**Product**
A suction-side automatic pool cleaner for home pools. It runs on the suction of the pool's own pump, with no electricity, and wanders over the floor and up the walls by itself.

**Who needs it**
Owners of small private pools who don't want to vacuum by hand. Our customer is a brand that sells online, so a broken or worn part should cost a posted spare, not a returned cleaner.

**Goals**
- Picks up sand, grit and leaves.
- Travels at 2.5 m a minute or more.
- Works at 100 litres a minute and up to 0.3 bar of suction (a 3/4 hp pump).
- Doesn't wind up its hose.
- Rights itself in the water.

**Fits**
- The cuff of a standard 38 mm (1 1/2 inch) pool hose.
- Ships assembled, in a carton of 800 x 450 x 600 mm inside.

**Loads and surroundings**
- Hauled out full of water by its hose: 60 N along the hose connection.
- Water passages bear a pressure difference of 1 bar if the flow stops suddenly.
- Permanent pool water with chlorine, and strong sun.
- No metal may touch the pool's liner.
- Packed, it survives drops from 0.8 m.

**Ownership**
- Mass 2.3 kg at most, without hose.
- Parts that wear on the floor, and the hose connection, are replaced at home without tools.
- A blockage anywhere inside is cleared with no more than a screwdriver.

**Business**
- 50,000 a year.
- Factory cost of 16 euros at most, without hose.
- Processes and suppliers are open.

The designer's answer:

**What the pump gives us**

100 L/min at 0.3 bar is 0.00167 m³/s × 30,000 Pa = 50 W, in dirty water. The cleaner must turn some of that into steps along the floor and still hold on to a wall.

| Drive | For | Against |
|---|---|---|
| Turbine, gears and wheels | steady travel | gears and bearings run in grit; most parts, against a 16 euro aim |
| Flexing diaphragm in one tube | few parts | the flexing part wears out; one tube chokes the pump at each beat |
| Rocking hammer that shuts two tubes in turn | one moving part; one tube is always open | starting it needs care |

I take the hammer. When it shuts a tube, the water above pulls the cleaner toward the hose.

**Tubes: length, bore and lean**

The momentum stopped at each beat is density × flow × length: 1,000 × 0.00167 × 0.416 = 0.69 N·s at full flow. Bore drops out, so length is what counts, and the carton limits it. With the same tubes at 30 degrees the cleaner is about 816 mm long, over the 800 limit. At 60 degrees it is about 652 mm high, over 600. At 45 degrees it is 709 long and 544 high.

Pipe of 32 mm with a 2 mm wall has a 28 mm bore. Water runs at 2.7 m/s, which carries sand. One bar on 616 mm² is 62 N along the tubes: 44 N forward and 44 N up.

**Making the hammer let go**

The hammer is a 25 degree wedge of 86 mm radius, swinging 25 degrees between two seats. Suction that shuts it also tends to keep it shut, so two features work against that:

- A curved baffle wall runs 1.5 mm from the hammer's end, with one opening of about 24 mm toward each port. At 100 L/min the choke puts roughly 10 kPa of suction on the open face.
- A cross rib on the hammer seals just past the port. The end bar beyond it stays at least 3.7 mm off the seat, so inlet water gets under that part.

Open face: 84 × 38 mm × 10 kPa = 32 N at 42 mm, or 1.34 N·m. Sealed face: 62 × 38 mm × 13 kPa = 31 N at 31 mm, or 0.95 N·m. About 0.4 N·m is left to lift it. If the whole shut face were sealed, it would hold with 1.7 N·m and stay put. I estimate 0.55 N·m at the lower seat and 0.24 at the upper.

**Holding on without sticking**

A 400 mm soft disc rests on 24 runners that keep its rim 2.5 mm off the floor. The draught under it gives about 0.2 kPa over 0.126 m², or 25 N. A sealing rim loses: with every inlet blocked, 0.3 bar over 0.115 m² is 3.4 kN. Side windows above the disc also admit water, and the baffle screens them to 4.7 mm slots so that most of the flow, an estimated 70 %, comes along the floor.

The disc turns freely on a 110 mm neck with 0.8 mm of radial play. The foot pad below it has six 28 mm channels for leaves.

**Staying upright**

Ballast in the body would sit close to the centre and use up mass. Instead, three zinc slugs of about 48 g hang on a bow-shaped strap below the tubes, and an 80 mm float swings above them. The float displaces about 212 cm³. Less 60 g for itself and its arm, that is 1.5 N at 173 mm, or 0.26 N·m. It swings 110 degrees, from the upper tube to the crest on the body.

**The hose connection**

The spigot tapers from 39.6 to 36.4 mm for the cuff. Suction pulls its shoulder onto an HDPE ring with at most 0.03 MPa × 2,376 mm² = 71 N, and grooves flush sand from that face. At a friction coefficient of 0.2 and a radius of 24 mm, turning it takes up to 0.34 N·m. The collar is a bayonet: a sixth of a turn takes the swivel off and opens the head.

The 60 N haul passes from spigot to retainer (0.5 MPa), then to two lugs with 18 × 1.6 mm of contact each (1.0 MPa), the head, both tubes and the body. Each cemented socket has about 2,000 mm² of wall.

The lugs have only 0.3 mm of room under their ledges, so the head shells must sit level. A flat shoulder on each lap sets that.

**Materials and processes at 50,000 a year**

| Pieces | Material | Process | What it asks of the shape |
|---|---|---|---|
| Valve body, foot housing, baffle, bottom cover, 2 head shells, collar, spigot, retainer, 2 float halves, float ring | ASA | injection moulding | draft; slides for sockets and chamber |
| Disc, foot pad, 4 plugs (80 Shore A), strap (90 A), hammer (65 D) | polyether TPU | injection moulding | thick parts cored |
| Strap clamp, float arm, 6 weight caps | UV-stabilised PP | injection moulding | snaps that can flex |
| Bearing ring | UV-stabilised HDPE | injection moulding | no parting line on the thrust face |
| 2 drive tubes | PVC | sawn from extruded pipe | plain ends |
| 3 weight cores | zinc | die casting, powder coat | slot open to both sides |
| 5 screws, 3.5 × 9.5 | stainless steel 316 | bought | one size |

ASA stands the sun and takes cement. Acetal would suit the swivel, but chlorine attacks it. The cost aim settles three things: tubes are cut pipe instead of mouldings, the head, float and weight casings each use two like pieces out of one mould, and all screws are alike.

**Assembly**

1. Cement the foot housing to the valve body.
2. From below: hammer, baffle and its screw, disc, bottom cover with four screws, plugs, foot pad.
3. Cement the float, spring it into its arm, and click the arm into the body.
4. Cement the tubes into the body.
5. Build the swivel. Cement the head shells, push on the strap clamp, twist on the swivel, and cement the head to the tubes.
6. Click in the strap, then add slugs and caps.

There are no cables. The only hose is the pool's.

**Opening it at home**

The pad's hooks stretch over the cover's lip by hand. The disc's 111.6 mm bore then stretches 6 % over that 118 mm lip. For a blockage at the hammer, a screwdriver pries out the plugs and takes out five screws.

**Check against the brief**

| Target | Verdict |
|---|---|
| Carton 800 × 450 × 600 mm | met: 709 × 400 × 544, with the float anywhere in its swing |
| 2.3 kg | met: 2.0 kg |
| 38 mm hose cuff | met in size: the taper runs from 36.4 to 39.6 mm |
| 2.5 m a minute | to be tested, and likely missed: I estimate 1.1 to 2.7, so only the top of the range meets it; tank test before moulds are cut. The hammer's beat and the disc's drag on the floor must be reworked together until it makes 2.5 in the tank and still holds on to a wall; the tubes can't grow, as 544 mm of height in a 600 mm carton leaves only 28 mm a side for packing |
| 100 L/min, up to 0.3 bar | to be tested, above all the start from the upper seat |
| Sand, grit and leaves | to be tested |
| Hose doesn't wind up | to be tested: the swivel turns without end, but the hose must overcome up to 0.34 N·m |
| Rights itself | to be tested |
| Goes up the walls | not shown: the jolt can beat the disc's hold, see below |
| 60 N haul | met from spigot to body, 1.0 MPa at the lugs against some 40 MPa for ASA; a sideways pull isn't covered and, like the cuff's grip on the taper, must be tested before release |
| 1 bar | tubes met, 0.1 × 14 / 2 = 0.7 MPa against about 10 MPa for PVC pipe in long use; body and head seam to be tested |
| Chlorine and sun | materials chosen for it; ageing to be tested |
| No metal on the liner | met when new: four screws lie 15.4 mm up behind plugs, the fifth is inside the body, slugs are capped by 1.5 mm of PP, whose wear on the floor needs a test |
| 0.8 m drops | to be tested; the soft disc is the widest part and takes side blows first |
| Floor parts and hose connection without tools | met for the swivel, by a sixth of a turn; pad and disc are drawn to stretch off, but the hand force is still to be measured; missed for the weight caps: a worn one needs a blade, so they must get a finger grip and a snap that a hand can open but a drop can't |
| Blockage with a screwdriver | met at the hammer and in the head; missed deep in a tube, where a screwdriver doesn't reach; cure below |
| 50,000 a year | moulded, die-cast and sawn parts suit it: at about a minute a shot, 50,000 shots take 830 hours; cavities for 300,000 weight caps and assembly time are still to be planned |
| 16 euros | not costed; served by cut pipe, like pieces and one screw; a full costing, with the new tube joints, must come before release |

The 44 N upward jolt briefly exceeds the 25 N hold-down, so the cleaner may hop, and on a wall it may fall off. That stays open: the rework of beat and disc must cut the lift or raise the hold-down until it stays on.

Tubes, head, valve body and foot housing are cemented together, so damage there means a new cleaner, and that I can't accept. Both ends of each tube must plug into a seal and lock with a plastic clip, so that the tube comes out to be cleared, and a tube, the head or the body with its foot housing can each be replaced by a posted spare; these joints add cost and have to be tested at 60 N and 1 bar.

The model that follows has none of these three changes yet. I hold back its release until all three are settled.

design.py (build123d, millimetres) builds the pieces and their assembly, and ends with product, the parts list, where each made piece names the folder of its shop programs. Its other words: bodies: what moves as one, the first standing still; joins: how the copies of a body hold; joints: a tree, each at 0 in the pose drawn; holds_by: the pair that keeps a setting, or hand, or load; stops: copies that meet at the end of a range; order: each copy with the way it comes from, and how far; show: about six seconds of the product at work; in_place: wound, tied or threaded where it sits; yearly: how many are made in a year; spec: the ratings, loads, sizes and flows of such a product; turn: leaves its place by turning. Part 1 of 2:

FILE: design.py
"""Suction-side pool cleaner: a rocking hammer shuts two drive tubes in turn, and each stop of the water jolts it along."""
import functools
import math

from build123d import *


# Drive axis: u runs up between the tubes, v across it toward the upper tube
LEAN, AXIS_Z = 45, 36
TUBE_D, TUBE_WALL, TUBE_OFFSET = 32, 2, 25
BODY_MOUTH, HEAD_MOUTH, SOCKET_DEPTH = 150, 526, 20
TUBE_START = BODY_MOUTH - SOCKET_DEPTH
TUBE_LENGTH = HEAD_MOUTH + SOCKET_DEPTH - TUBE_START
SOCKET_FLOOR_R, SOCKET_MOUTH_R = TUBE_D / 2 + 0.05, TUBE_D / 2 + 0.3  # tapered for solvent cement
LEAD_IN = 0.5

# Hammer and its chamber
HAMMER_U, HAMMER_NOSE_R, HAMMER_R, HAMMER_W = 106, 4, 86, 38
HAMMER_WEDGE, HAMMER_SWING = 25, 25
HAMMER_CHEEK, HAMMER_END, HAMMER_WEB, WAVE_LENGTH, WAVE_HEIGHT = 5.5, 8.5, 5.5, 18, 3
HAMMER_RIB_AT, HAMMER_RIB_T, HAMMER_BAR_HALF = 60.5, 4, 17.5  # the rib seals just past the ports; the end bar stays clear of the seats
DIMPLE_D, DIMPLE_DEPTH, DIMPLE_PITCH = 9, 5.5, (11.5, 20)
STUB_D, STUB_PLAY = 4, 0.4  # play all round, so that the hammer finds its seats
LOWER_SEAT = 68.5  # slope to the floor
UPPER_SEAT = LOWER_SEAT - HAMMER_WEDGE - HAMMER_SWING
POCKET_R = HAMMER_NOSE_R + 0.02
CHAMBER_HALF, CHAMBER_DRAFT = 24.9, 0.8

# Valve body
FLANGE_R, FLANGE_FLAT, FLANGE_UNDER, FLANGE_TOP = 61, 55.5, 26.5, 30
HOUSING_HALF, HOUSING_WALL, HOUSING_EDGE_R = 28, 3.7, 3.5
NOSE_TOP = 90
NOSE_OUT = ((-49, -40.5), (-21, -17.5))  # x of the crown and of the corners, at the flange and at the top
NOSE_IN = ((-46, -37.4), (-18, -14.3))
SEAM_U, SEAM_STEP = 24, 0.4
TONGUE_HALF, TONGUE_H, TONGUE_SPAN = 26.2, 4, (-24, 34)
DUCT_END, DUCT_END_R, DUCT_R, DUCT_WALL = 34, 15.2, 18.7, 3
BEAD_R, BEAD_T = 21, 3
CREST_CENTRE, CREST_R, CREST_T = (93, 25), 136, 3
CREST_PLAN = ((-26, 1.5), (10, 5), (52, 11.5), (85, 18), (101, 20), (115, 16.5), (124, 9), (130, 1.5))  # u, half width
CREST_HOLE_D, CREST_HOLE_V, CREST_HOLES = 7.5, 50.5, (46, 65.5, 85)
BROW_CENTRE, BROW_R, BROW_T = (-12, 28.5), 20, 3
BROW_PLAN = ((-36, 39), (-22, 41.5), (-8, 43.5), (6, 48.5), (20, 52.5), (32, 50), (42, 41), (47, 26))  # x, half width
WINDOW_FRONT = 11
VENT_AT, VENT_SIZE, VENT_FLOOR = (20, 46), (15, 3.2), 20
PIVOT_U, PIVOT_BOSS_HALF, RIB_PITCH, RIB_T, RIB_HALF = 130, 14, 8.5, 2.4, 18
FINS = ((64, 104, 18), (57.5, 97, 17), (51, 90, 15))  # height, tip, half width
FIN_T, WEB_T = 3, 2.4
PORT_END, PORT_SHELF = 60, 2.5  # both ports end about this far along their seats
WELL_V, WELL_HALF = 5, 6.2  # the well between the sockets, in which the float arm's barbs catch

# Baffle
BAFFLE_T, BAFFLE_PLAY, BAFFLE_DRAFT, CRADLE_T = 2.5, 0.25, 0.55, 2.2
BAFFLE_Z, BAFFLE_SCREW_X, SHELF_SPAN = FLANGE_TOP + 5, -31, (-37, -24)  # its underside leaves a slot at the foot of each window
HEEL_Z, HEEL_X, BAFFLE_CROWN_X = 19, 29, -11
BAFFLE_V_R, BAFFLE_HOLE_D = HAMMER_NOSE_R, 4.2  # its edges bear on both seats, which locate it, so its screw has a coarse hole
BAFFLE_R = HAMMER_R + 1.5  # inside its curved wall, where sand passes the hammer's end
BAFFLE_FILLET = 1.2
RELIEF_SPAN, RELIEF_DEPTH, RELIEF_RAMP = (12, 66), 0.6, 2.5  # along each seat from the apex
OPENING_D, OPENING_ANGLE = 24, 8  # narrower than a tube's bore; the angle counts from each seat

# Foot
SCREW_D, SCREW_L, SCREW_HEAD_D, SCREW_HEAD_H, PILOT_D, CLEAR_D = 3.5, 9.5, 6.6, 2.9, 2.8, 3.9
BOSS_D, FOOT_SCREW_R, FOOT_SCREW_ANGLES = 7.6, 40, (60, 120, 240, 300)
PAD_R, PAD_T, TREADS, TREAD_H, CHANNEL_W = 65, 2.2, 6, 12, 28
TREAD_SPAN, TREAD_RAMP, TREAD_WALL, SOLE_T, WEAR_MARK, HOOK_W = (32, 61), 6, 3, 6, 4, 24
NECK_R, LIP_R, INLET_R, COVER_Z, COVER_T = 55, 59, 27.5, TREAD_H + PAD_T, 2.4
PLUG_BORE, PLUG_D, PLUG_L, PLUG_HEAD_D, PLUG_HEAD_T, PLUG_NOTCH = 7.3, 7.7, 2, 10, 1.2, 3
CUP_D, CUP_FLOOR, CUP_DEPTH = 11.4, 1.8, 2.5
SCREW_SEAT = TREAD_H + PLUG_HEAD_T + PLUG_L + 0.2 + SCREW_HEAD_H  # all steel lies above the treads' roots

# Pleated disc
DISC_R, SKIRT_R, FLAT_R, HUB_R, DISC_BORE_R = 200, 191, 124, 65, NECK_R + 0.8
DISC_Z, DISC_T, RIM_Z, RIM_T, HUB_TOP = 19, 3.2, 2.5, 3, FLANGE_UNDER - 1
PLEATS, PLEAT_CREST, PLEAT_FLANK, PLEAT_KNEE, PLEAT_TIP_Z = 120, 1.7, 8, (138, 26, 55), 17.5  # knee: r, z, radius
RUNNERS, RUNNER_T, RUNNER_SOLE = 24, 2.2, (180, 187)  # they keep the rim off the floor
DISC_HOLES, DISC_HOLE_D, DISC_HOLE_R, DISC_TURN = 3, 9, 86, -21

# Head, measured from its socket mouths
HEAD_R, ARCH_Z, ARCH_BORE_R = 19, 43, 15.5
LOBE_RING, LOBE_R, LOBE_WALL = 26, 20, 3
LOBE_Z, NECK_Z, NECK_H = ARCH_Z + TUBE_OFFSET, 101.5, 12
HEAD_BEAD_R, HEAD_BEAD_STEP, SEAM_R, HEAD_WEB_T = 20.1, 1.2, 1, 2.2
HEAD_RIM_R, HEAD_RIM_T = 32.5, 2.6
OUTLET_R, NECK_BORE_R, LAP_W, LAP_L = 14.5, 23, 1.2, 2.5
LAP_PLAY, LAP_END_PLAY = 0.1, 0.2  # for cement, beside the lap and at its ends; its shoulder seats without play

# Swivel, measured from the foot of the collar
COLLAR_U = HEAD_MOUTH + NECK_Z
COLLAR_R, COLLAR_BORE_R, COLLAR_H, COLLAR_TOP_T, SLEEVE_R, SLEEVE_FOOT = 30, 27.4, 25.5, 2.6, 24.3, 17.5
BAYONET_R, BAYONET_Z, BAYONET_TURN, PILOT_H, DETENT = 25.4, 7.5, 60, 2.5, 0.35
LUG_HALF, LUG_T, LEDGE_HALF, LUG_PLAY = 9, 3, 13, 0.2  # the collar's lugs and the neck's ledges
LUG_ROOM = 0.3  # between lug and ledge, while suction holds the collar on the head's rim
BUSH_R, BUSH_BORE_R, BUSH_FOOT, BUSH_FLANGE_R, BUSH_FLANGE_T = 22, 20, SLEEVE_FOOT + 0.5, 28.5, 2
BUSH_GROOVES, GROOVE_W, GROOVE_DEPTH, BUSH_KEY_H = 18, 3, 0.5, 1.5
SHOULDER_Z, SHOULDER_R, SHOULDER_T, SHOULDER_BLEND = COLLAR_H + BUSH_FLANGE_T + 0.05, 27.5, 2.6, 4
SPIGOT_TIP, SPIGOT_BASE_R, SPIGOT_TIP_R = 73.5, 19.8, 18.2  # taper for the cuff of a 38 mm (1 1/2 in) pool hose
RETAINER_BORE_R, RETAINER_H, RETAINER_GAP, EYE_D = 18.7, 4.4, 5, 2
RETAINER_Z = SLEEVE_FOOT - 0.4 - RETAINER_H
STEM_FOOT = RETAINER_Z - 3

# Strap clamp
CLAMP_Z, CLAMP_H, CLAMP_WALL, CLAMP_WAIST_R, CLAMP_NOTCH = 3.5, 23.5, 3.3, 24, 3.9  # the wall counts from the socket
CATCH_HALF, CATCH_RAMP = HEAD_R + 0.15, (8, 18)
CLAMP_FINS = ((62, 6), (-68, 26))  # v of the tips and their lean toward the head, upper and lower end
CLAMP_FIN_ROOT, CLAMP_FIN_HALF, CLAMP_TIP_HALF, CLAMP_TIP_R = 33, 19, 10.5, 11
CLAMP_FIN_T, CLAMP_FIN_PITCH, CLAMP_SLOT_V, CLAMP_WEBS = 4.2, 9.2, -55, (54, -51)

# Bumper strap and its weights
STRAP_W, STRAP_T, SLOT_PLAY = 22, 5.4, 0.3
TAB_W, TAB_TAPERS = 12, (18, 8)  # the neck at each end, which lies in a slot
TAB_L, TAB_TIP_W, TAB_BARB_W, TAB_LAND = 4.7, 11, 14.2, 0.5  # the arrowhead that clicks through the slot
ANCHOR_V = -46.5
WEIGHT_R, WEIGHT_TOP_R, WEIGHT_H, WEIGHT_PITCH, FIRST_WEIGHT = 19.5, 15, 10.4, 76, 261
STRAP_FOOT_BEND, STRAP_TOP_BEND = (153, 56), (500, 70)  # u, radius
STRAP_BENDS = ((258, 13, 80), (352, 13, 32), (387, 84, 70), (399, 186, 350))  # x, z, radius: it is moulded in the bow in which it hangs, clear of the floor
CORE_R, CORE_TOP_R, CORE_H, CORE_WAIST_R, CORE_WAIST_Z = 14.3, 13.2, 8.7, 13.7, 4.2
BRIDGE_Y, BRIDGE_HALF, CAP_CATCH, CORE_BARB_HALF = 8, 6, 0.4, 6

# Dive float
FLOAT_R, FLOAT_HALF, FLOAT_WALL, FLOAT_RING_W, FLOAT_AT = 40, 25.5, 2.4, 1.4, 173
FLOAT_KEYS, FLOAT_KEY = 8, (9, 2.8)
ARM_HALF, ARM_LENGTH, ARM_SECTION, BRACE_AT, BRACE_FLARE = 29, 230, (7, 4.4), 98, 9
PIN_D, PIN_PLAY, PIVOT_GRIP, FLOAT_GRIP, KNOB_D, KNOB_L = 4.5, 0.36, 12, 4.5, 8.5, 3.2
PIVOT_D, BARB_D, BARB_FLATS, SPLIT_W, SPLIT_L = 5, 6.4, 3, (1.6, 2.6), 10.5  # split and barbed pivot pins
ARM_LEAN = 90 - LEAN - math.degrees(math.asin((TUBE_OFFSET + TUBE_D / 2 + FLOAT_R + 0.02) / FLOAT_AT))  # the float lies on the upper tube
ARM_SWING = 110
ELBOW_WEB, DIMPLE_PIN = 3.6, 2


def tan(degrees):
    return math.tan(math.radians(degrees))


def toward(start, slope, length):
    """The point that lies length from start, at a slope to the first axis."""
    return start[0] + length * math.cos(math.radians(slope)), start[1] + length * math.sin(math.radians(slope))


def side(u, v=0):
    """x and z of a place on the drive axis."""
    return toward(toward((0, AXIS_Z), LEAN, u), LEAN + 90, v)


def spot(xz, y=0):
    return xz[0], y, xz[1]


def heading(slope):
    return spot(toward((0, 0), slope, 1))


def station(u, v=0):
    """A plane square to the tubes: its z runs along u, its x along v."""
    return Plane(origin=spot(side(u, v)), x_dir=heading(LEAN + 90), z_dir=heading(LEAN))


UPRIGHT, HANGING = (Align.CENTER, Align.CENTER, Align.MIN), (Align.CENTER, Align.CENTER, Align.MAX)
APEX = side(HAMMER_U)
DRIVE = Plane(origin=spot(side(0)), x_dir=heading(LEAN), z_dir=heading(LEAN + 90))
SEAM = station(SEAM_U)
THROAT = APEX[0] + POCKET_R / math.sin(math.radians(LOWER_SEAT)) - (APEX[1] - FLANGE_TOP) / tan(LOWER_SEAT)  # x where the lower seat meets the flange
CRADLE_HALF = CHAMBER_HALF - (APEX[1] - FLANGE_UNDER) * tan(CHAMBER_DRAFT) - BAFFLE_PLAY  # over the baffle's sides, at the apex
FOOT_SCREWS = [toward((0, 0), angle, FOOT_SCREW_R) for angle in FOOT_SCREW_ANGLES]


def outline(plane, *points):
    """A closed sketch through points; a third number rounds that corner."""
    with BuildSketch(plane) as sketch:
        with BuildLine():
            Polyline(*[p[:2] for p in points], close=True)
        make_face()
        for x, y, radius in (p for p in points if len(p) == 3):
            fillet(sketch.vertices().sort_by_distance((x, y, 0))[0], radius)
    return sketch.sketch


def wedge(apex, radius, upper, lower, length):
    """Side outline between two slopes that touch a round nose about apex."""
    point = toward(apex, (upper + lower) / 2, radius / math.sin(math.radians((lower - upper) / 2)))
    return outline(Plane.XZ, (*point, radius), toward(point, upper, -length), toward(point, lower, -length))


def behind_nose(rows, low, high):
    """All that lies behind the body's nose, which is round at the flange and flatter at the top."""
    with BuildPart() as behind:
        for z in (low, high):
            crown, corner = (a + (b - a) * (z - FLANGE_TOP) / (NOSE_TOP - FLANGE_TOP) for a, b in zip(*rows))
            with BuildSketch(Plane.XY.offset(z)):
                with BuildLine():
                    half, corner = HOUSING_HALF * 1.1, crown + (corner - crown) * 1.21
                    ThreePointArc((corner, -half), (crown, 0), (corner, half))
                    Polyline((corner, half), (-DISC_R, half), (-DISC_R, -half), (corner, -half))
                make_face()
        loft(ruled=True)
    return behind.part


@functools.cache
def chamber(low=0):
    """The hammer's room between the two seats, open downward."""
    top = APEX[1] + 2 * POCKET_R
    half_low, half_top = (CHAMBER_HALF - (z - FLANGE_UNDER) * tan(CHAMBER_DRAFT) for z in (low, top))
    with BuildPart() as room:
        extrude(wedge(APEX, POCKET_R, UPPER_SEAT, LOWER_SEAT, 260), amount=HOUSING_HALF, both=True)
        extrude(outline(Plane.YZ, (-half_low, low), (half_low, low), (half_top, top), (-half_top, top)), amount=DISC_R - 1, both=True, mode=Mode.INTERSECT)
        add(behind_nose(NOSE_IN, low - 1, NOSE_TOP + 6), mode=Mode.SUBTRACT)
    return room.part


@functools.cache
def duct_bores():
    """Both tube sockets and the tapering ducts that run from them to two like ports, so that the hammer is drawn as hard to one seat as to the other."""
    with BuildPart() as bores:
        for v in (TUBE_OFFSET, -TUBE_OFFSET):
            axis = station(0, v)
            revolve(outline(Plane(axis.origin, axis.y_dir, axis.x_dir), (0, DUCT_END), (DUCT_END_R - DUCT_WALL, DUCT_END), (DUCT_R - DUCT_WALL - 0.6, TUBE_START), (SOCKET_FLOOR_R, TUBE_START),
                            (SOCKET_MOUTH_R, BODY_MOUTH - LEAD_IN), (SOCKET_MOUTH_R + LEAD_IN, BODY_MOUTH), (0, BODY_MOUTH)), Axis(axis.origin, axis.z_dir))
        split(bisect_by=Plane.XY.offset(FINS[2][0] + FIN_T / 2 - 0.2))
        with Locations(Plane(spot(toward(APEX, UPPER_SEAT + 90, POCKET_R + PORT_SHELF)), heading(UPPER_SEAT), heading(UPPER_SEAT + 90)) * Location((-PORT_END, 0, 0))):
            Box(HAMMER_R, 2 * DUCT_R, DUCT_R, align=(Align.MAX, Align.CENTER, Align.MAX), mode=Mode.SUBTRACT)
    return bores.part


def pivot_well():
    """The room between the sockets in which the barbs of the float arm open."""
    floor = PIVOT_U - RIB_PITCH + RIB_T / 2 + 0.3
    with BuildPart() as well:
        with BuildSketch(station(floor)):
            RectangleRounded(2 * WELL_V, 2 * WELL_HALF, 1)
        extrude(amount=BODY_MOUTH + 1 - floor, taper=-0.55)
    return well.part


def strap_slot(v, start, end):
    """A slot along the tubes, from u to u, into which an end of the strap is pushed until it clicks."""
    with BuildPart() as slot:
        with BuildSketch(Plane.XY.offset(end)):
            with Locations((v, 0)):
                RectangleRounded(STRAP_T + SLOT_PLAY, TAB_W + SLOT_PLAY, 0.5)
        extrude(amount=start - end, taper=-0.6)
    return slot.part


def anchor_slot():
    return station(0).location * strap_slot(ANCHOR_V, SEAM_U, (FINS[0][0] + FIN_T - AXIS_Z) * math.sqrt(2) - ANCHOR_V + 2 * FIN_T + 1)


def tongues(play=0):
    """The lap on each cheek that locates the valve body on the foot housing."""
    low, high = TONGUE_SPAN[0] - play, TONGUE_SPAN[1] + play
    with BuildPart() as lap:
        with BuildSketch(SEAM.offset(-1)):
            with Locations(((low + high) / 2, 0)):
                Rectangle(high - low, 2 * (TONGUE_HALF + play))
        extrude(amount=TONGUE_H + 1 + play, taper=1.5)
    return lap.part


def brow_section(y, thickness):
    (x, z), inner, outer = BROW_CENTRE, BROW_R - thickness / 2, BROW_R + thickness / 2
    with BuildSketch(Plane.XZ.offset(y)) as section:
        with BuildLine():
            CenterArc(BROW_CENTRE, outer, 90, 90)
            CenterArc(BROW_CENTRE, inner, 90, 90)
            Line((x - outer, z), (x - inner, z))
            Polyline((x, z + outer), (FLANGE_FLAT, z + outer), (FLANGE_FLAT, z + inner), (x, z + inner))
        make_face()
    return section.sketch


def leaf(plane, edge):
    """A plan that is symmetric about its first axis, with a smooth edge through the given points."""
    with BuildSketch(plane) as plan:
        with BuildLine():
            Spline(*edge)
            Spline(*[(a, -b) for a, b in edge])
            for a, b in (edge[0], edge[-1]):
                Line((a, b), (a, -b))
        make_face()
    return plan.sketch


def blade(plane, at, thickness, half, draft=1):
    """Section of a rib that is thickest on the parting plane and thins toward both sides."""
    thin = thickness / 2 - half * tan(draft)
    return outline(plane, (0, at - thickness / 2), (half, at - thin), (half, at + thin), (0, at + thickness / 2), (-half, at + thin), (-half, at - thin))


@functools.cache
def housing():
    """The outside that valve body and foot housing share: flat cheeks, a crowned roof, a round nose, the crest and the eyebrows."""
    with BuildPart() as skin:
        extrude(wedge(APEX, POCKET_R + HOUSING_WALL, UPPER_SEAT, LOWER_SEAT, 260), amount=HOUSING_HALF, both=True, taper=2)
        fillet([e for e in skin.edges() if abs(abs(e.center().Y) - HOUSING_HALF) < 0.01 and e.center().X > -PAD_R], HOUSING_EDGE_R)
        split(bisect_by=Plane.XY.offset(FLANGE_UNDER + 1))
        add(behind_nose(NOSE_OUT, FLANGE_UNDER, NOSE_TOP + 6), mode=Mode.SUBTRACT)
        with Locations(SEAM):
            with GridLocations(0, 2 * HOUSING_HALF, 1, 2):
                Box(2 * PAD_R, 2 * SEAM_STEP, PAD_R, align=HANGING, mode=Mode.SUBTRACT)

        # Crest: a leaf-shaped cap on a web with three holes
        hub = Plane(spot(CREST_CENTRE), (0, 1, 0), heading(LEAN))
        with BuildPart():
            revolve(blade(hub, -(CREST_R - CREST_T / 2), CREST_T, BEAD_R + 1, 1.2), Axis(hub.origin, (0, 1, 0)))
            extrude(leaf(DRIVE.offset(TUBE_OFFSET), CREST_PLAN), amount=HAMMER_R, dir=DRIVE.z_dir, mode=Mode.INTERSECT)
        with BuildSketch(Plane.XZ):
            with Locations(CREST_CENTRE):
                Circle(CREST_R - CREST_T / 2)
            tail, tip, base = CREST_PLAN[0][0] + 1, CREST_PLAN[-1][0] - 2, TUBE_OFFSET + 6
            Polygon(side(tail, base), side(tip, base), side(tip, HAMMER_R), side(tail, HAMMER_R), align=None, mode=Mode.INTERSECT)
            with Locations(*[side(u, CREST_HOLE_V) for u in CREST_HOLES]):
                Circle(CREST_HOLE_D / 2, mode=Mode.SUBTRACT)
        extrude(amount=WEB_T / 2, both=True)

        # An eyebrow over each window
        with BuildPart():
            loft([brow_section(CHAMBER_HALF - 2, BROW_T), brow_section(FLANGE_FLAT, BROW_T - 1)], ruled=True)
            extrude(leaf(Plane.XY, BROW_PLAN), amount=NOSE_TOP, both=True, mode=Mode.INTERSECT)
            mirror(about=Plane.XZ)
    return skin.part


@functools.cache
def make_valve_body():
    """Both seats, the ducts to the tubes, the strap's fins and the bearing of the float arm."""
    with BuildPart() as body:
        add(housing())
        split(bisect_by=SEAM)
        split(bisect_by=Plane.XY.offset(FLANGE_TOP + 0.05))

        # Ducts with beaded sockets; the lower one ends on the lowest fin
        with BuildPart():
            for v in (TUBE_OFFSET, -TUBE_OFFSET):
                axis = station(0, v)
                revolve(outline(Plane(axis.origin, axis.y_dir, axis.x_dir), (0, DUCT_END - 4), (DUCT_END_R, DUCT_END - 4), (DUCT_R, TUBE_START - 3, 200), (DUCT_R, BODY_MOUTH - BEAD_T - 0.3),
                                (BEAD_R, BODY_MOUTH - BEAD_T, 1.2), (BEAD_R, BODY_MOUTH, 1.2), (0, BODY_MOUTH)), Axis(axis.origin, axis.z_dir))
            split(bisect_by=Plane.XY.offset(FINS[2][0]))

        # Three slotted fins under the lower duct
        root = THROAT + 4
        for height, tip, half in FINS:
            with BuildPart():
                extrude(outline(Plane.XY, (root, -half), (tip - 0.4, -half, half - 5), (tip, 0), (tip - 0.4, half, half - 5), (root, half)), amount=NOSE_TOP, both=True)
                extrude(blade(Plane.YZ, height, FIN_T, half + 1), amount=DISC_R, both=True, mode=Mode.INTERSECT)
        add(anchor_slot(), mode=Mode.SUBTRACT)

        # Web, ribs and boss that carry the float arm between the sockets
        with Locations(DRIVE * Location((HAMMER_U - POCKET_R, 0, 0))):
            Box(PIVOT_U - RIB_PITCH - HAMMER_U + POCKET_R, WEB_T, TUBE_OFFSET, align=(Align.MIN, Align.CENTER, Align.CENTER))
        with Locations(station(PIVOT_U - RIB_PITCH)):
            Box(TUBE_OFFSET, 2 * (WELL_HALF + WEB_T), BODY_MOUTH - PIVOT_U + RIB_PITCH, align=UPRIGHT)
        for step in (-1, 0, 1):
            with BuildPart():
                extrude(blade(Plane(DRIVE.origin, (0, 1, 0), -DRIVE.z_dir), PIVOT_U + step * RIB_PITCH, RIB_T, RIB_HALF, 0.8), amount=TUBE_OFFSET, both=True)
                if not step:
                    with Locations(DRIVE * Location((PIVOT_U, 0, 0))):
                        with GridLocations(0, 2 * (PIVOT_BOSS_HALF + 4), 1, 2):
                            Box(RIB_PITCH, 10, KNOB_D + 1.5, mode=Mode.SUBTRACT)
        with BuildSketch(Plane.XZ):
            with Locations(side(PIVOT_U)):
                Circle(PIVOT_D / 2 + 2.2)
        extrude(amount=PIVOT_BOSS_HALF, both=True, taper=0.6)
        for hand in (1, -1):
            with BuildSketch(Plane.XZ.offset(hand * (PIVOT_BOSS_HALF + 1))):
                with Locations(side(PIVOT_U)):
                    Circle((PIVOT_D + PIN_PLAY) / 2 + 0.08)
            extrude(amount=-hand * (PIVOT_BOSS_HALF - WELL_HALF + 2), taper=0.5, mode=Mode.SUBTRACT)
        add(pivot_well(), mode=Mode.SUBTRACT)

        # Water ways, and the rebate for the foot housing
        add(chamber(), mode=Mode.SUBTRACT)
        add(duct_bores(), mode=Mode.SUBTRACT)
        add(tongues(0.1), mode=Mode.SUBTRACT)
    return body.part


@functools.cache
def foot_room():
    """The inlet under the hammer, open downward through the flange."""
    with BuildPart() as room:
        add(chamber())
        split(bisect_by=SEAM.offset(TONGUE_H), keep=Keep.BOTTOM)
        with BuildSketch(Plane.XY.offset(FLANGE_TOP)):
            with Locations((THROAT, 0)):
                Rectangle(THROAT, 2 * CHAMBER_HALF - 0.4, align=(Align.MAX, Align.CENTER))
        extrude(amount=-FLANGE_TOP, taper=-0.8)
    return room.part


@functools.cache
def make_foot_housing():
    """Nose, windows and flange, cemented to the valve body along the seam across the cheeks."""
    with BuildPart() as foot:
        add(housing())
        split(bisect_by=SEAM, keep=Keep.BOTTOM)
        add(tongues())

        # Flange, cut flat under the tubes
        with BuildPart():
            rim = FLANGE_TOP - (FLANGE_R + 1) * tan(0.6)
            revolve(outline(Plane.XZ, (0, FLANGE_UNDER), (FLANGE_R, FLANGE_UNDER), (FLANGE_R, FLANGE_TOP + 0.1, 1.6), (0, FLANGE_TOP + 0.1)), Axis.Z)
            extrude(outline(Plane.YZ, (-FLANGE_R - 1, 0), (FLANGE_R + 1, 0), (FLANGE_R + 1, rim), (0, FLANGE_TOP), (-FLANGE_R - 1, rim)), amount=DISC_R, both=True, mode=Mode.INTERSECT)
            extrude(outline(Plane.XY, (FLANGE_FLAT - 0.6, -40), (FLANGE_FLAT, 0), (FLANGE_FLAT - 0.6, 40), (PAD_R, 40), (PAD_R, -40)), amount=NOSE_TOP, both=True, mode=Mode.SUBTRACT)
        add(foot_room(), mode=Mode.SUBTRACT)

        # Side inlets, and two vents that let the air out as it sinks
        (x, z), r = BROW_CENTRE, BROW_R - BROW_T / 2 - 0.4
        extrude(outline(Plane.XZ, (x - r + 0.3, FLANGE_TOP + 0.3), (WINDOW_FRONT, FLANGE_TOP + 0.3), (WINDOW_FRONT, z + r, 4), (x - r + 0.3, z + r, r - 2)), amount=HOUSING_HALF + 0.1, both=True, mode=Mode.SUBTRACT)
        for hand in (1, -1):
            with BuildSketch(Plane.XZ.offset(hand * VENT_FLOOR)):
                with Locations(side(*VENT_AT)):
                    SlotOverall(*VENT_SIZE, rotation=LEAN + 90)
            extrude(amount=hand * 10, taper=-1, mode=Mode.SUBTRACT)

        # Bosses for the baffle screw and the four foot screws
        with BuildPart():
            with Locations((BAFFLE_SCREW_X, 0, BAFFLE_Z + BAFFLE_T)):
                Cone(BOSS_D / 2 - 0.2, BOSS_D / 2 + 0.15, 36, align=UPRIGHT)
                Cone(PILOT_D / 2, PILOT_D / 2 - 0.3, 36, align=UPRIGHT, mode=Mode.SUBTRACT)
            add(behind_nose([(a - 0.5, b - 0.5) for a, b in NOSE_IN], FLANGE_TOP, NOSE_TOP + 1), mode=Mode.SUBTRACT)
        with Locations(*[(x, y, SCREW_SEAT + CUP_FLOOR) for x, y in FOOT_SCREWS]):
            Cone(BOSS_D / 2, BOSS_D / 2 + 0.1, FLANGE_UNDER - SCREW_SEAT - CUP_FLOOR, align=UPRIGHT)
            Cone(PILOT_D / 2, PILOT_D / 2 - 0.08, SCREW_L + 0.6 - CUP_FLOOR, align=UPRIGHT, mode=Mode.SUBTRACT)
    return foot.part


def make_hammer():
    """Two sector cheeks, a cross rib, an end bar and a wavy web, hung on two stubs at the nose. Nose, cheeks and rib shut a port; beyond the rib
    the inlet's water passes the low end bar and gets under that face, so that the suction on the other face lifts it off its seat."""
    inner = HAMMER_W / 2 - HAMMER_CHEEK
    with BuildPart() as hammer:
        extrude(wedge((0, 0), HAMMER_NOSE_R, -HAMMER_WEDGE / 2, HAMMER_WEDGE / 2, 120), amount=HAMMER_W / 2, both=True)
        Cylinder(HAMMER_R, HAMMER_W + 2, rotation=(90, 0, 0), mode=Mode.INTERSECT)
        extrude(blade(Plane.YZ.rotated((90, 0, 0)), 0, HAMMER_W, 30, 0.7), amount=120, both=True, mode=Mode.INTERSECT)
        start, end = -HAMMER_NOSE_R - 1, HAMMER_END - HAMMER_R
        steps = round((start - end) / WAVE_LENGTH * 4)
        wave = [(start + (end - start) * k / steps, WAVE_HEIGHT / 2 * math.sin(k * math.pi / 2)) for k in range(steps + 1)]
        for hand in (1, -1):
            with BuildPart(mode=Mode.SUBTRACT):
                with BuildSketch(Plane.XZ):
                    with BuildLine():
                        face = [(x, z + hand * HAMMER_WEB / 2) for x, z in wave]
                        Spline(*face)
                        Polyline(face[0], (start + 0.6, hand * 30), (-HAMMER_R, hand * 30), (-HAMMER_R, hand * HAMMER_BAR_HALF), (end - 0.3, hand * HAMMER_BAR_HALF), face[-1])
                    make_face()
                extrude(amount=HAMMER_W / 2, both=True)
                extrude(blade(Plane.ZX, -HAMMER_RIB_AT, HAMMER_RIB_T, 31), amount=HAMMER_W, both=True, mode=Mode.SUBTRACT)
                extrude(outline(Plane.YZ, (0.4 - inner, 0), (inner - 0.4, 0), (inner + 0.2, hand * 31), (-inner - 0.2, hand * 31)), amount=120, both=True, mode=Mode.INTERSECT)
        with BuildSketch(Plane.YZ.offset(DIMPLE_DEPTH - HAMMER_R)):
            with GridLocations(*DIMPLE_PITCH, 3, 2):
                Circle(DIMPLE_D / 2 - 0.2)
        extrude(amount=-DIMPLE_DEPTH - 1, taper=-2, mode=Mode.SUBTRACT)
        hub, tip = CRADLE_HALF - CRADLE_T - STUB_PLAY, CRADLE_HALF - 0.2
        half = ((HAMMER_NOSE_R - 0.4, hub), (STUB_D / 2, hub), (STUB_D / 2, tip, LEAD_IN), (0, tip))
        revolve(outline(Plane.XY, *half, *[(r, -y, *edge) for r, y, *edge in reversed(half)]), Axis.Y)
    return hammer.part


BAFFLE_FOOT = ((SHELF_SPAN[0], BAFFLE_Z), (WINDOW_FRONT + 3, BAFFLE_Z), (HEEL_X, HEEL_Z))  # its lower edge, from the nose back
BAFFLE_TOP = APEX[1] + POCKET_R
OPENINGS = ((UPPER_SEAT + OPENING_ANGLE, (-1, 0, 0)), (LOWER_SEAT - OPENING_ANGLE, (0, 0, -1)))  # slope from the apex, way out


def about_apex(radius):
    with BuildSketch(Plane.XZ) as circle:
        with Locations(APEX):
            Circle(radius)
    return circle.sketch


def baffle_blank():
    """The baffle's side outline, right across the chamber."""
    with BuildPart() as blank:
        extrude(wedge(APEX, BAFFLE_V_R, UPPER_SEAT, LOWER_SEAT, 260), amount=CHAMBER_HALF, both=True)
        extrude(outline(Plane.XZ, *BAFFLE_FOOT, (2 * FLANGE_R, HEEL_Z), (2 * FLANGE_R, BAFFLE_TOP), (BAFFLE_CROWN_X, BAFFLE_TOP), (BAFFLE_CROWN_X + 0.5, NOSE_TOP - 4)), amount=CHAMBER_HALF, both=True, mode=Mode.INTERSECT)
    return blank.part


def baffle_mouth():
    """The room under the baffle's curved wall, which widens toward the inlet."""
    edge, low = SHELF_SPAN[1], HEEL_Z - 1
    narrow = CRADLE_HALF - CRADLE_T - (BAFFLE_TOP - NOSE_TOP) * tan(BAFFLE_DRAFT)
    wide = narrow + (NOSE_TOP - low) * tan(BAFFLE_DRAFT)
    with BuildPart() as mouth:
        extrude(outline(Plane.YZ, (-wide, low), (wide, low), (narrow, NOSE_TOP), (-narrow, NOSE_TOP)), amount=DISC_R, both=True)
        extrude(outline(Plane.XZ, (edge, 0), (FLANGE_R, 0), (FLANGE_R, BAFFLE_TOP), (edge + 6, BAFFLE_TOP), (edge, BAFFLE_Z + BAFFLE_T)), amount=CHAMBER_HALF, both=True, mode=Mode.INTERSECT)
        extrude(about_apex(BAFFLE_R + BAFFLE_T), amount=CHAMBER_HALF, both=True, mode=Mode.SUBTRACT)
    return mouth.part


def baffle_opening(slope, way):
    """An opening that is round in the baffle's slanting wall; it widens along its way, out toward the inlet."""
    centre = toward(APEX, slope, -BAFFLE_R - BAFFLE_T / 2)
    with BuildPart() as opening:
        for depth in (-OPENING_D / 2, HAMMER_R):
            with BuildSketch(Plane(spot(centre), (0, 1, 0), way).offset(depth)):
                radius = OPENING_D / 2 + (depth + OPENING_D / 2) * tan(BAFFLE_DRAFT)
                Ellipse(radius, radius - 1)
        loft(ruled=True)
        extrude(about_apex(BAFFLE_R), amount=CHAMBER_HALF, both=True, mode=Mode.SUBTRACT)
    return opening.part


def boss_gap():
    """The upper opening runs out at the wall's edge, where the screw's boss passes as the baffle goes in."""
    with BuildPart() as gap:
        with BuildSketch(Plane.YZ):
            with Locations((0, NOSE_TOP - 5)):
                Rectangle(BOSS_D + 1, 10)
        extrude(amount=-HAMMER_R, taper=-BAFFLE_DRAFT)
        extrude(about_apex(BAFFLE_R), amount=CHAMBER_HALF, both=True, mode=Mode.SUBTRACT)
    return gap.part


def edge_relief(seat, hand):
    """A shallow step in the plates' edges along a seat. It lets the suction in behind the plates, so that they don't bow onto the hammer."""
    start, end = RELIEF_SPAN
    edge = Plane(spot(toward(APEX, seat + hand * 90, BAFFLE_V_R)), heading(seat + 180), (0, hand, 0))
    return outline(edge, (start - RELIEF_RAMP, RELIEF_DEPTH), (start + RELIEF_RAMP, -RELIEF_DEPTH), (end - RELIEF_RAMP, -RELIEF_DEPTH), (end + RELIEF_RAMP, RELIEF_DEPTH))


def make_baffle():
    """Two side plates, joined by a screwed shelf and by a curved wall round the hammer's end. An opening in that wall aims a jet at each port, and the
    jet's suction draws the hammer off the other seat. The plates bear in the V of the seats, carry the hammer's stubs in cradles
    and screen the windows, so that some 70 % of the water comes along the floor."""
    lean, cradle = (BAFFLE_TOP - HEEL_Z) * tan(BAFFLE_DRAFT), STUB_D / 2 + STUB_PLAY
    inner, low = CRADLE_HALF - CRADLE_T, HEEL_Z - 1
    with BuildPart() as baffle:
        add(baffle_blank())
        extrude(outline(Plane.YZ, (-CRADLE_HALF - lean, low), (CRADLE_HALF + lean, low), (CRADLE_HALF, BAFFLE_TOP), (-CRADLE_HALF, BAFFLE_TOP)), amount=DISC_R, both=True, mode=Mode.INTERSECT)

        # The hammer's room widens toward the nose, so that grit passes
        with BuildPart(mode=Mode.SUBTRACT):
            extrude(outline(Plane.YZ, (lean - inner, low), (inner - lean, low), (inner, BAFFLE_TOP), (-inner, BAFFLE_TOP)), amount=DISC_R, both=True)
            with Locations((SHELF_SPAN[1], 0, BAFFLE_Z + BAFFLE_T)):
                Box(FLANGE_R, FLANGE_R, BAFFLE_Z, align=(Align.MAX, Align.CENTER, Align.MAX), mode=Mode.SUBTRACT)
            extrude(about_apex(BAFFLE_R + BAFFLE_T) - about_apex(BAFFLE_R), amount=CHAMBER_HALF, both=True, mode=Mode.SUBTRACT)
        add(baffle_mouth(), mode=Mode.SUBTRACT)
        fillet(baffle.edges().filter_by(GeomType.ELLIPSE).sort_by(SortBy.LENGTH)[-4:], BAFFLE_FILLET)
        for seat, hand in ((UPPER_SEAT, 1), (LOWER_SEAT, -1)):
            extrude(edge_relief(seat, hand), amount=CHAMBER_HALF, both=True, mode=Mode.SUBTRACT)
        for slope, way in OPENINGS:
            add(baffle_opening(slope, way), mode=Mode.SUBTRACT)
        add(boss_gap(), mode=Mode.SUBTRACT)
        with Locations((BAFFLE_SCREW_X, 0, BAFFLE_Z)):
            Cylinder(BAFFLE_HOLE_D / 2, 4 * BAFFLE_T, mode=Mode.SUBTRACT)
        extrude(wedge(APEX, cradle, LEAN + 165, LEAN + 228, 20), amount=CHAMBER_HALF, both=True, mode=Mode.SUBTRACT)
    return baffle.part


def make_bottom_cover():
    """Closes the body from below, either way round. Its wall is the neck on which the disc turns, and its lip takes the foot pad."""
    top = FLANGE_UNDER - COVER_Z
    mouth, seat = PLUG_HEAD_T - PAD_T, SCREW_SEAT - COVER_Z
    rim = seat + CUP_FLOOR + CUP_DEPTH
    with BuildPart() as cover:
        revolve(outline(Plane.XZ, (INLET_R, -PAD_T, 0.6), (INLET_R + 2, -PAD_T, 0.6), (INLET_R + 2.1, 0), (LIP_R, 0, 1.2), (LIP_R, COVER_T, 0.5), (NECK_R, COVER_T), (NECK_R - 0.15, top), (NECK_R - COVER_T + 0.05, top),
                        (NECK_R - COVER_T - 0.1, COVER_T, 1), (INLET_R + 0.1, COVER_T, 1.5)), Axis.Z)
        with BuildPart(mode=Mode.PRIVATE) as cup:  # a sunk seat for the screw and its plug, and a socket for the housing's boss
            revolve(outline(Plane.XZ, (PLUG_BORE / 2 + 0.3, mouth), (CUP_D / 2 - 0.1, mouth), (CUP_D / 2, 0), (CUP_D / 2 - 0.1, rim), (BOSS_D / 2 + 0.45, rim), (BOSS_D / 2 + 0.15, seat + CUP_FLOOR),
                            (CLEAR_D / 2, seat + CUP_FLOOR), (CLEAR_D / 2, seat), (PLUG_BORE / 2 - 0.05, seat), (PLUG_BORE / 2, mouth + 0.3)), Axis.Z)
        with Locations(*FOOT_SCREWS):
            Cylinder(CUP_D / 2 - 1, top, mode=Mode.SUBTRACT)
            add(cup.part)
    return cover.part


def tread_hollows():
    """Each tread is cored from above, down to its sole."""
    point, base = CHANNEL_W + 2 * TREAD_WALL, NECK_R - 2
    spread = (base - point) * tan(180 / TREADS)
    with BuildPart() as hollows:
        for tread in range(TREADS):
            plane = Plane.XY.offset(COVER_Z).rotated((0, 0, (tread + 0.5) * 360 / TREADS))
            extrude(outline(plane, (point, 0, 1.5), (base, -spread, 1.5), (base, spread, 1.5)), amount=SOLE_T - COVER_Z, taper=3)
    return hollows.part


def over_channels(width, *section):
    """Six pieces of a ring, one over each channel of the foot pad."""
    with BuildPart(mode=Mode.PRIVATE) as piece:
        revolve(outline(Plane.YZ, *section), Axis.Z)
        Box(PAD_R, width, 2 * DISC_Z, align=(Align.MIN, Align.CENTER, Align.MIN), mode=Mode.INTERSECT)
    with BuildPart() as pieces:
        with PolarLocations(0, TREADS):
            add(piece.part)
    return pieces.part


def hook_windows():
    """The pad is open under each of its hooks."""
    return over_channels(HOOK_W + 1, (NECK_R - 0.5, TREAD_H - 1), (LIP_R + 0.3, TREAD_H - 1), (LIP_R + 0.2, COVER_Z + COVER_T), (NECK_R - 0.4, COVER_Z + COVER_T))


def make_foot_pad():
    """The wear ring, whose six hooks are stretched over the cover's lip by hand. Six hollow treads stand between straight channels for leaves and pebbles;
    a step on each tread marks when it is worn out."""
    lip, top = COVER_Z + COVER_T, DISC_Z - 0.1
    start, end = TREAD_SPAN
    mark = end - TREAD_RAMP * (1 - WEAR_MARK / TREAD_H)
    with BuildPart() as pad:
        revolve(outline(Plane.XZ, (start, TREAD_H), (start + 1, 0, 1), (end - TREAD_RAMP, 0, 2), (mark - 0.6, WEAR_MARK), (mark, WEAR_MARK), (end, TREAD_H)), Axis.Z)
        for channel in range(TREADS // 2):
            extrude(outline(Plane.YZ.rotated((0, 0, channel * 360 / TREADS)), (-CHANNEL_W / 2 - 0.6, -1), (CHANNEL_W / 2 + 0.6, -1), (CHANNEL_W / 2, TREAD_H), (-CHANNEL_W / 2, TREAD_H)), amount=PAD_R, both=True, mode=Mode.SUBTRACT)
        revolve(outline(Plane.XZ, (INLET_R + 2.3, TREAD_H), (LIP_R + 2.5, TREAD_H), (LIP_R + 2.8, lip, 1), (PAD_R, lip + 0.2, 0.8), (PAD_R, top, 0.8), (LIP_R, top), (LIP_R, COVER_Z), (INLET_R + 2.4, COVER_Z)), Axis.Z)
        add(over_channels(HOOK_W, (NECK_R + 0.3, lip), (LIP_R + 1, lip), (LIP_R + 1, top), (NECK_R + 0.3, top, 1)))
        add(hook_windows(), mode=Mode.SUBTRACT)
        add(tread_hollows(), mode=Mode.SUBTRACT)
        with Locations(*[(x, y, COVER_Z) for x, y in FOOT_SCREWS]):
            Cylinder(CUP_D / 2 + 0.2, 3 * PAD_T, mode=Mode.SUBTRACT)
    return pad.part


def make_screw_plug():
    """Keeps sand out of a screw's recess, in the roof of a channel; a blade goes into the notch in its rim and under its head."""
    with BuildPart() as plug:
        revolve(outline(Plane.XZ, (0, 0), (PLUG_HEAD_D / 2, 0, 0.3), (PLUG_HEAD_D / 2, PLUG_HEAD_T / 2), (PLUG_D / 2 + 0.4, PLUG_HEAD_T), (PLUG_D / 2, PLUG_HEAD_T), (PLUG_D / 2, PLUG_HEAD_T + PLUG_L - LEAD_IN),
                        (PLUG_D / 2 - LEAD_IN, PLUG_HEAD_T + PLUG_L), (0, PLUG_HEAD_T + PLUG_L)), Axis.Z)
        with Locations((-PLUG_D / 2 - 0.1, 0)):
            Box(PLUG_NOTCH, PLUG_NOTCH, 3 * PLUG_HEAD_T, align=(Align.MAX, Align.CENTER, Align.CENTER), mode=Mode.SUBTRACT)
    return plug.part


def make_screw():
    with BuildPart() as screw:
        revolve(outline(Plane.XZ, (0, -SCREW_L), (0.35, -SCREW_L), (SCREW_D / 2, 2.8 - SCREW_L), (SCREW_D / 2, 0), (SCREW_HEAD_D / 2, 0), (SCREW_HEAD_D / 2, SCREW_HEAD_H, 1.2), (0, SCREW_HEAD_H)), Axis.Z)
    return screw.part

def make_disc():
    """A flat centre with a thick hub, and a skirt that falls toward the floor under radial pleats, whose points stand out past its rim.
    Water and dirt come in between low runners under the rim."""
    flat, edge = DISC_Z + DISC_T, RIM_Z + RIM_T / 2
    with BuildPart() as disc:
        revolve(outline(Plane.XZ, (DISC_BORE_R, DISC_Z), (FLAT_R, DISC_Z), (SKIRT_R, RIM_Z), (SKIRT_R, RIM_Z + RIM_T), (FLAT_R, flat), (HUB_R + 0.5, flat), (HUB_R, flat + 1), (FLANGE_R, flat + 1), (FLANGE_R - 0.5, HUB_TOP, 0.8), (DISC_BORE_R + 0.1, HUB_TOP)), Axis.Z)
        with BuildPart(mode=Mode.PRIVATE) as pleat:
            root = PLEAT_CREST / 2 + PLEAT_TIP_Z * tan(PLEAT_FLANK)
            section = outline(Plane.YZ.offset(DISC_R), (-root, 0), (root, 0), (PLEAT_CREST / 2 - tan(PLEAT_FLANK), PLEAT_TIP_Z + 1), (tan(PLEAT_FLANK) - PLEAT_CREST / 2, PLEAT_TIP_Z + 1))
            extrude(section, amount=DISC_R - FLAT_R + 6, dir=(PLEAT_KNEE[0] - DISC_R, 0, PLEAT_KNEE[1] - PLEAT_TIP_Z))
            extrude(outline(Plane.XZ, (FLAT_R - 4, flat - 1), (SKIRT_R - 1, edge), (DISC_R, PLEAT_TIP_Z - 1), (DISC_R - 0.2, PLEAT_TIP_Z), PLEAT_KNEE), amount=root + 1, both=True, mode=Mode.INTERSECT)
        with PolarLocations(0, PLEATS):
            add(pleat.part)
        with BuildPart(mode=Mode.PRIVATE) as runner:
            start, end = RUNNER_SOLE
            heel = RIM_Z + 1 + (DISC_Z - RIM_Z) * (SKIRT_R - start + 8) / (SKIRT_R - FLAT_R)
            extrude(outline(Plane.XZ, (start - 8, heel), (start, 0), (end, 0), (SKIRT_R - 1, RIM_Z + 1)), amount=RUNNER_T, both=True)
            extrude(outline(Plane.YZ, (-RUNNER_T / 2, -1), (RUNNER_T / 2, -1), (RUNNER_T / 2 + 0.4, heel), (-RUNNER_T / 2 - 0.4, heel)), amount=DISC_R, mode=Mode.INTERSECT)
        with PolarLocations(0, RUNNERS):
            add(runner.part)
        with PolarLocations(DISC_HOLE_R, DISC_HOLES):
            Cylinder(DISC_HOLE_D / 2, 2 * HUB_TOP, mode=Mode.SUBTRACT)
    return disc.part


def make_drive_tube():
    """Plain 32 mm pipe, cemented into a socket at each end."""
    with BuildPart() as tube:
        with BuildSketch():
            Circle(TUBE_D / 2)
            Circle(TUBE_D / 2 - TUBE_WALL, mode=Mode.SUBTRACT)
        extrude(amount=TUBE_LENGTH)
    return tube.part


SOCKET_AXIS = Axis((TUBE_OFFSET, 0, 0), (0, 0, 1))
SOCKET_SECTION = Plane((TUBE_OFFSET, 0, 0), (-1, 0, 0), (0, 1, 0))
LOBES = Plane.YZ.shift_origin((0, 0, LOBE_Z))


def head_bore():
    """The socket of a head shell, up to the start of the arch."""
    with BuildPart() as bore:
        revolve(outline(SOCKET_SECTION, (0, 0), (SOCKET_MOUTH_R + LEAD_IN, 0), (SOCKET_MOUTH_R, LEAD_IN), (SOCKET_FLOOR_R, SOCKET_DEPTH), (ARCH_BORE_R - 0.1, SOCKET_DEPTH), (ARCH_BORE_R - 0.35, ARCH_Z), (0, ARCH_Z)), SOCKET_AXIS)
    return bore.part


@functools.cache
def head_room():
    """Half of the arch, the two lobes and the neck from within: one open room, with nothing across it to catch leaves."""
    with BuildPart() as room:
        with Locations(LOBES):
            Torus(LOBE_RING, LOBE_R - LOBE_WALL, rotation=(0, 0, 90))
        split(bisect_by=Plane((0, 0, NECK_Z - LOBE_WALL), z_dir=(-0.03, 0, -1)))
        with BuildSketch(Plane.XY.offset(ARCH_Z)):
            with BuildLine():
                bend = CenterArc((TUBE_OFFSET, 0), ARCH_BORE_R, -87, 174)
                Polyline(bend @ 1, (1, ARCH_BORE_R + 1.3), (1, -ARCH_BORE_R - 1.3), bend @ 0)
            make_face()
        revolve(axis=Axis((0, 0, ARCH_Z), (0, -1, 0)), revolution_arc=100)
        revolve(outline(Plane.YZ, (0, LOBE_Z), (OUTLET_R, LOBE_Z), (OUTLET_R, NECK_Z - 14), (NECK_BORE_R, NECK_Z - 3.8), (NECK_BORE_R, NECK_Z + NECK_H), (0, NECK_Z + NECK_H)), Axis.Z)
        split(bisect_by=Plane.YZ)
    return room.part


def seam_plan(grow, hand, play=0, end_play=0):
    """One side of the head's room where the shells meet, grown into the wall, with a flat shoulder just under the rim."""
    side_of = (Align.MIN if hand > 0 else Align.MAX, Align.MAX)
    with BuildSketch(LOBES) as plan:
        Circle(LOBE_RING + LOBE_R - LOBE_WALL + grow + play)
        with Locations((0, NECK_Z - LOBE_WALL - LOBE_Z + grow)):
            Rectangle(LOBE_Z, NECK_Z, align=side_of, mode=Mode.INTERSECT)
        with Locations((0, NECK_Z + NECK_H - LOBE_Z - 1.7 + grow / 2 + end_play)):
            Rectangle(NECK_BORE_R + grow + play, 2 * NECK_H, align=side_of)
    return plan.sketch


def head_rebate():
    with BuildPart() as rebate:
        extrude(seam_plan(LAP_W, -1, LAP_PLAY, LAP_END_PLAY), amount=LAP_L + LAP_END_PLAY)
    return rebate.part


@functools.cache
def make_head_shell():
    """One of two like shells, cemented along the bead round the lobes: the lap on one side of each lies in the rebate of the other.
    Each lap seats on its shoulder, which sets both rims and both bayonet ledges level before the tubes go in."""
    rim, top, pilot = NECK_Z - HEAD_RIM_T, NECK_Z + NECK_H, COLLAR_BORE_R - 0.15
    with BuildPart() as shell:
        with Locations(LOBES):
            Torus(LOBE_RING, LOBE_R, rotation=(0, 0, 90))
            Torus(LOBE_RING + LOBE_R - 0.3, SEAM_R, rotation=(0, 0, 90))
        split(bisect_by=Plane((0, 0, NECK_Z - 0.6), z_dir=(-0.02, 0, -1)))
        with BuildPart():
            revolve(outline(SOCKET_SECTION, (0, 0), (HEAD_R - 0.3, 0), (HEAD_R, HEAD_BEAD_STEP - 0.2), (HEAD_BEAD_R, HEAD_BEAD_STEP, 0.5), (HEAD_BEAD_R, CLAMP_Z - 0.06), (HEAD_R, CLAMP_Z - 0.03), (HEAD_R, ARCH_Z), (0, ARCH_Z)), SOCKET_AXIS)
            with BuildSketch(Plane.XY.offset(ARCH_Z)):
                with Locations(Location((TUBE_OFFSET, 0), 180)):
                    Circle(HEAD_R)
            revolve(axis=Axis((0, 0, ARCH_Z), (0, -1, 0)), revolution_arc=100)

        # Neck, with a rim and a pilot for the collar
        revolve(outline(Plane.YZ, (0, rim - 17), (LOBE_R - 4, rim - 17), (LOBE_R + 2, rim - 7, 12), (COLLAR_R - 1.5, rim - 0.2), (HEAD_RIM_R, rim + 0.1, 0.8), (HEAD_RIM_R, NECK_Z - 0.3, 0.8), (pilot, NECK_Z), (pilot, NECK_Z + PILOT_H - LEAD_IN),
                        (BAYONET_R, NECK_Z + PILOT_H + LEAD_IN), (BAYONET_R, top - 0.3, LEAD_IN), (NECK_BORE_R - 1, top + 0.1), (0, top + 0.1)), Axis.Z)
        web = outline(Plane.XY.offset(LOBE_Z - 4), (10, -HEAD_WEB_T / 2 - 0.2), (TUBE_OFFSET + HEAD_R, -HEAD_WEB_T / 2 + 0.2), (TUBE_OFFSET + HEAD_R, HEAD_WEB_T / 2 - 0.2), (10, HEAD_WEB_T / 2 + 0.2))
        with BuildPart():
            extrude(web, amount=NECK_Z, both=True)
            extrude(outline(Plane.XZ, (12, LOBE_Z), (TUBE_OFFSET + 11, LOBE_Z), (COLLAR_R - 0.5, rim + 0.5), (12, rim + 0.5)), amount=HEAD_WEB_T, both=True, mode=Mode.INTERSECT)

        # Bayonet: a ledge with a stop at its end, and a detent that the collar's lug clicks over
        foot, under = NECK_Z + 1, NECK_Z + BAYONET_Z + LUG_ROOM
        with BuildPart():
            revolve(outline(Plane.YZ, (NECK_BORE_R, foot), (pilot - 0.05, foot), (pilot - 0.05, top - 1.8), (BAYONET_R - 0.2, top - 1), (NECK_BORE_R, top - 1)), Axis.Z)
            extrude(outline(Plane.YZ, (-LEDGE_HALF, foot), (-LUG_HALF - LUG_PLAY, foot), (-LUG_HALF - LUG_PLAY, under), (LEDGE_HALF - 2, under), (LEDGE_HALF, under + LEAD_IN), (LEDGE_HALF, top), (-LEDGE_HALF, top)), amount=COLLAR_R, mode=Mode.INTERSECT)
        with Locations(Rot(0, 0, math.degrees(math.asin((LUG_HALF + 1.6) / BAYONET_R))) * Location((BAYONET_R + LUG_PLAY + DETENT - 2, 0, foot))):
            Cylinder(2, BAYONET_Z, align=UPRIGHT)

        split(bisect_by=Plane.YZ)
        add(head_room(), mode=Mode.SUBTRACT)
        with Locations((0, 0, top)):
            Cylinder(NECK_BORE_R, 1, mode=Mode.SUBTRACT)
        add(head_bore(), mode=Mode.SUBTRACT)
        add(head_rebate(), mode=Mode.SUBTRACT)
        with BuildPart() as lap:
            extrude(seam_plan(LAP_W, 1), amount=-LAP_L)
            chamfer(lap.faces().sort_by(Axis.X)[0].edges(), LEAD_IN)
            extrude(seam_plan(0, 1), amount=-LAP_L, mode=Mode.SUBTRACT)
            Box(NECK_Z, 0.2, 2 * NECK_Z, mode=Mode.SUBTRACT)
            with Locations((0, 0, top)):
                Box(NECK_Z, 2 * NECK_BORE_R, 4, mode=Mode.SUBTRACT)
    return shell.part


def lug_windows():
    """Over each lug the collar's top is open; the bearing ring's flange covers it."""
    with BuildPart() as windows:
        revolve(outline(Plane.YZ, (BAYONET_R + LUG_PLAY, BAYONET_Z), (COLLAR_BORE_R - 0.05, BAYONET_Z), (COLLAR_BORE_R + 0.15, COLLAR_H), (SLEEVE_R - 0.2, COLLAR_H), (SLEEVE_R - 0.1, SLEEVE_FOOT)), Axis.Z)
        extrude(outline(Plane.YZ, (-LUG_HALF, BAYONET_Z), (LUG_HALF, BAYONET_Z), (LUG_HALF + 1, COLLAR_H), (-LUG_HALF - 1, COLLAR_H)), amount=COLLAR_R, both=True, mode=Mode.INTERSECT)
    return windows.part


def make_collar():
    """A bayonet cap: a sixth of a turn takes the whole swivel off the head. Its inner sleeve seats the bearing ring."""
    ceiling, foot = COLLAR_H - COLLAR_TOP_T, BAYONET_Z - LUG_T
    with BuildPart() as collar:
        revolve(outline(Plane.XZ, (COLLAR_BORE_R, 0), (COLLAR_R, 0), (COLLAR_R - 0.3, COLLAR_H, 1), (BUSH_R + 0.15 + LEAD_IN, COLLAR_H), (BUSH_R + 0.15, COLLAR_H - LEAD_IN),
                        (BUSH_R + 0.05, SLEEVE_FOOT), (SLEEVE_R, SLEEVE_FOOT), (SLEEVE_R + 0.1, ceiling, 0.8), (COLLAR_BORE_R - 0.25, ceiling, 0.8)), Axis.Z)
        with BuildPart():
            revolve(outline(Plane.YZ, (BAYONET_R + LUG_PLAY, foot + LEAD_IN), (COLLAR_BORE_R + 0.5, foot - LEAD_IN), (COLLAR_BORE_R + 0.5, BAYONET_Z), (BAYONET_R + LUG_PLAY, BAYONET_Z)), Axis.Z)
            Box(3 * COLLAR_R, 2 * LUG_HALF, 2 * COLLAR_H, mode=Mode.INTERSECT)
        add(lug_windows(), mode=Mode.SUBTRACT)
    return collar.part


def make_bearing_ring():
    """A flanged bush; suction pulls the spigot's shoulder onto it. Shallow grooves run across that face and down the bore, and flush sand into the head."""
    top = COLLAR_H + BUSH_FLANGE_T
    with BuildPart() as ring:
        revolve(outline(Plane.XZ, (BUSH_BORE_R, BUSH_FOOT), (BUSH_R - 0.1 - LEAD_IN, BUSH_FOOT), (BUSH_R - 0.1, BUSH_FOOT + LEAD_IN), (BUSH_R, COLLAR_H), (BUSH_FLANGE_R, COLLAR_H), (BUSH_FLANGE_R, top),
                        (BUSH_BORE_R + 0.1 + LEAD_IN, top), (BUSH_BORE_R + 0.1, top - LEAD_IN)), Axis.Z)
        with BuildPart(mode=Mode.PRIVATE) as groove:
            floor, back = top - GROOVE_DEPTH, BUSH_BORE_R + GROOVE_DEPTH
            extrude(outline(Plane.XZ, (BUSH_BORE_R - 1, BUSH_FOOT - 1), (back - 0.1, BUSH_FOOT - 1), (back + 0.05, floor, 0.8), (COLLAR_R, floor), (COLLAR_R, top + 1), (BUSH_BORE_R - 1, top + 1)), amount=GROOVE_W, both=True)
            extrude(outline(Plane.YZ, (0.15 - GROOVE_W / 2, BUSH_FOOT - 1), (GROOVE_W / 2 - 0.15, BUSH_FOOT - 1), (GROOVE_W / 2, top + 1), (-GROOVE_W / 2, top + 1)), amount=COLLAR_R, mode=Mode.INTERSECT)
        with PolarLocations(0, BUSH_GROOVES):
            add(groove.part, mode=Mode.SUBTRACT)
        with BuildPart():  # two keys stand in the collar's windows
            revolve(outline(Plane.YZ, (SLEEVE_R + 0.3, COLLAR_H - BUSH_KEY_H), (COLLAR_BORE_R - 0.4, COLLAR_H - BUSH_KEY_H), (COLLAR_BORE_R - 0.1, COLLAR_H), (SLEEVE_R + 0.1, COLLAR_H)), Axis.Z)
            Box(3 * COLLAR_R, 2 * LUG_HALF + 1.4, 3 * COLLAR_H, mode=Mode.INTERSECT)
    return ring.part


def make_spigot():
    """Takes the hose's cuff, and turns on its stem and shoulder; the groove in its stem takes the retainer."""
    stem, top = BUSH_BORE_R - 0.2, SHOULDER_Z + SHOULDER_T
    low, high, root = RETAINER_Z, RETAINER_Z + RETAINER_H + 0.1, RETAINER_BORE_R - 0.05
    with BuildPart() as spigot:
        revolve(outline(Plane.XZ, (SPIGOT_TIP_R - 1.5, STEM_FOOT), (root - 0.2, STEM_FOOT), (stem, low - 1), (stem, low - 0.06), (root, low), (root, high), (stem, high + 0.06), (stem + 0.12, SHOULDER_Z),
                        (SHOULDER_R, SHOULDER_Z), (SHOULDER_R - 0.1, top - 0.6, 1), (SPIGOT_BASE_R, top, SHOULDER_BLEND), (SPIGOT_TIP_R, SPIGOT_TIP, 1), (SPIGOT_TIP_R - 2.1, SPIGOT_TIP)), Axis.Z)
    return spigot.part


def make_retainer():
    """A split ring that springs into the spigot's groove and runs under the collar's sleeve; pliers in its eyes take it off."""
    with BuildPart() as ring:
        with BuildSketch():
            Circle(SLEEVE_R)
            Circle(RETAINER_BORE_R, mode=Mode.SUBTRACT)
            with Locations(((SLEEVE_R + RETAINER_BORE_R) / 2, 0)):
                Rectangle(SLEEVE_R, RETAINER_GAP, mode=Mode.SUBTRACT)
            with Locations(((SLEEVE_R + RETAINER_BORE_R) / 2 - 0.6, 0)):
                with GridLocations(0, RETAINER_GAP + 3 * EYE_D, 1, 2):
                    Circle(EYE_D / 2, mode=Mode.SUBTRACT)
        extrude(amount=RETAINER_H, taper=0.6)
    return ring.part


def waisted(radius):
    """A plan round both sockets, drawn in between them."""
    rise = math.sqrt((HEAD_R + CLAMP_WALL + CLAMP_WAIST_R) ** 2 - TUBE_OFFSET**2)
    x, y = toward((TUBE_OFFSET, 0), math.degrees(math.atan2(rise, -TUBE_OFFSET)), radius)
    waist = rise - (HEAD_R + CLAMP_WALL + CLAMP_WAIST_R - radius)
    with BuildSketch() as plan:
        with BuildLine():
            for hand in (1, -1):
                ThreePointArc((hand * x, -hand * y), (hand * (TUBE_OFFSET + radius), 0), (hand * x, hand * y))
                ThreePointArc((hand * x, hand * y), (0, hand * waist), (-hand * x, hand * y))
        make_face()
    return plan.sketch


def fin_height(v, step=0):
    """Height of a clamp fin's middle at v; step counts from the middle fin."""
    return CLAMP_H / 2 + step * CLAMP_FIN_PITCH + (abs(v) - CLAMP_FIN_ROOT - 3) * tan(CLAMP_FINS[v < 0][1])
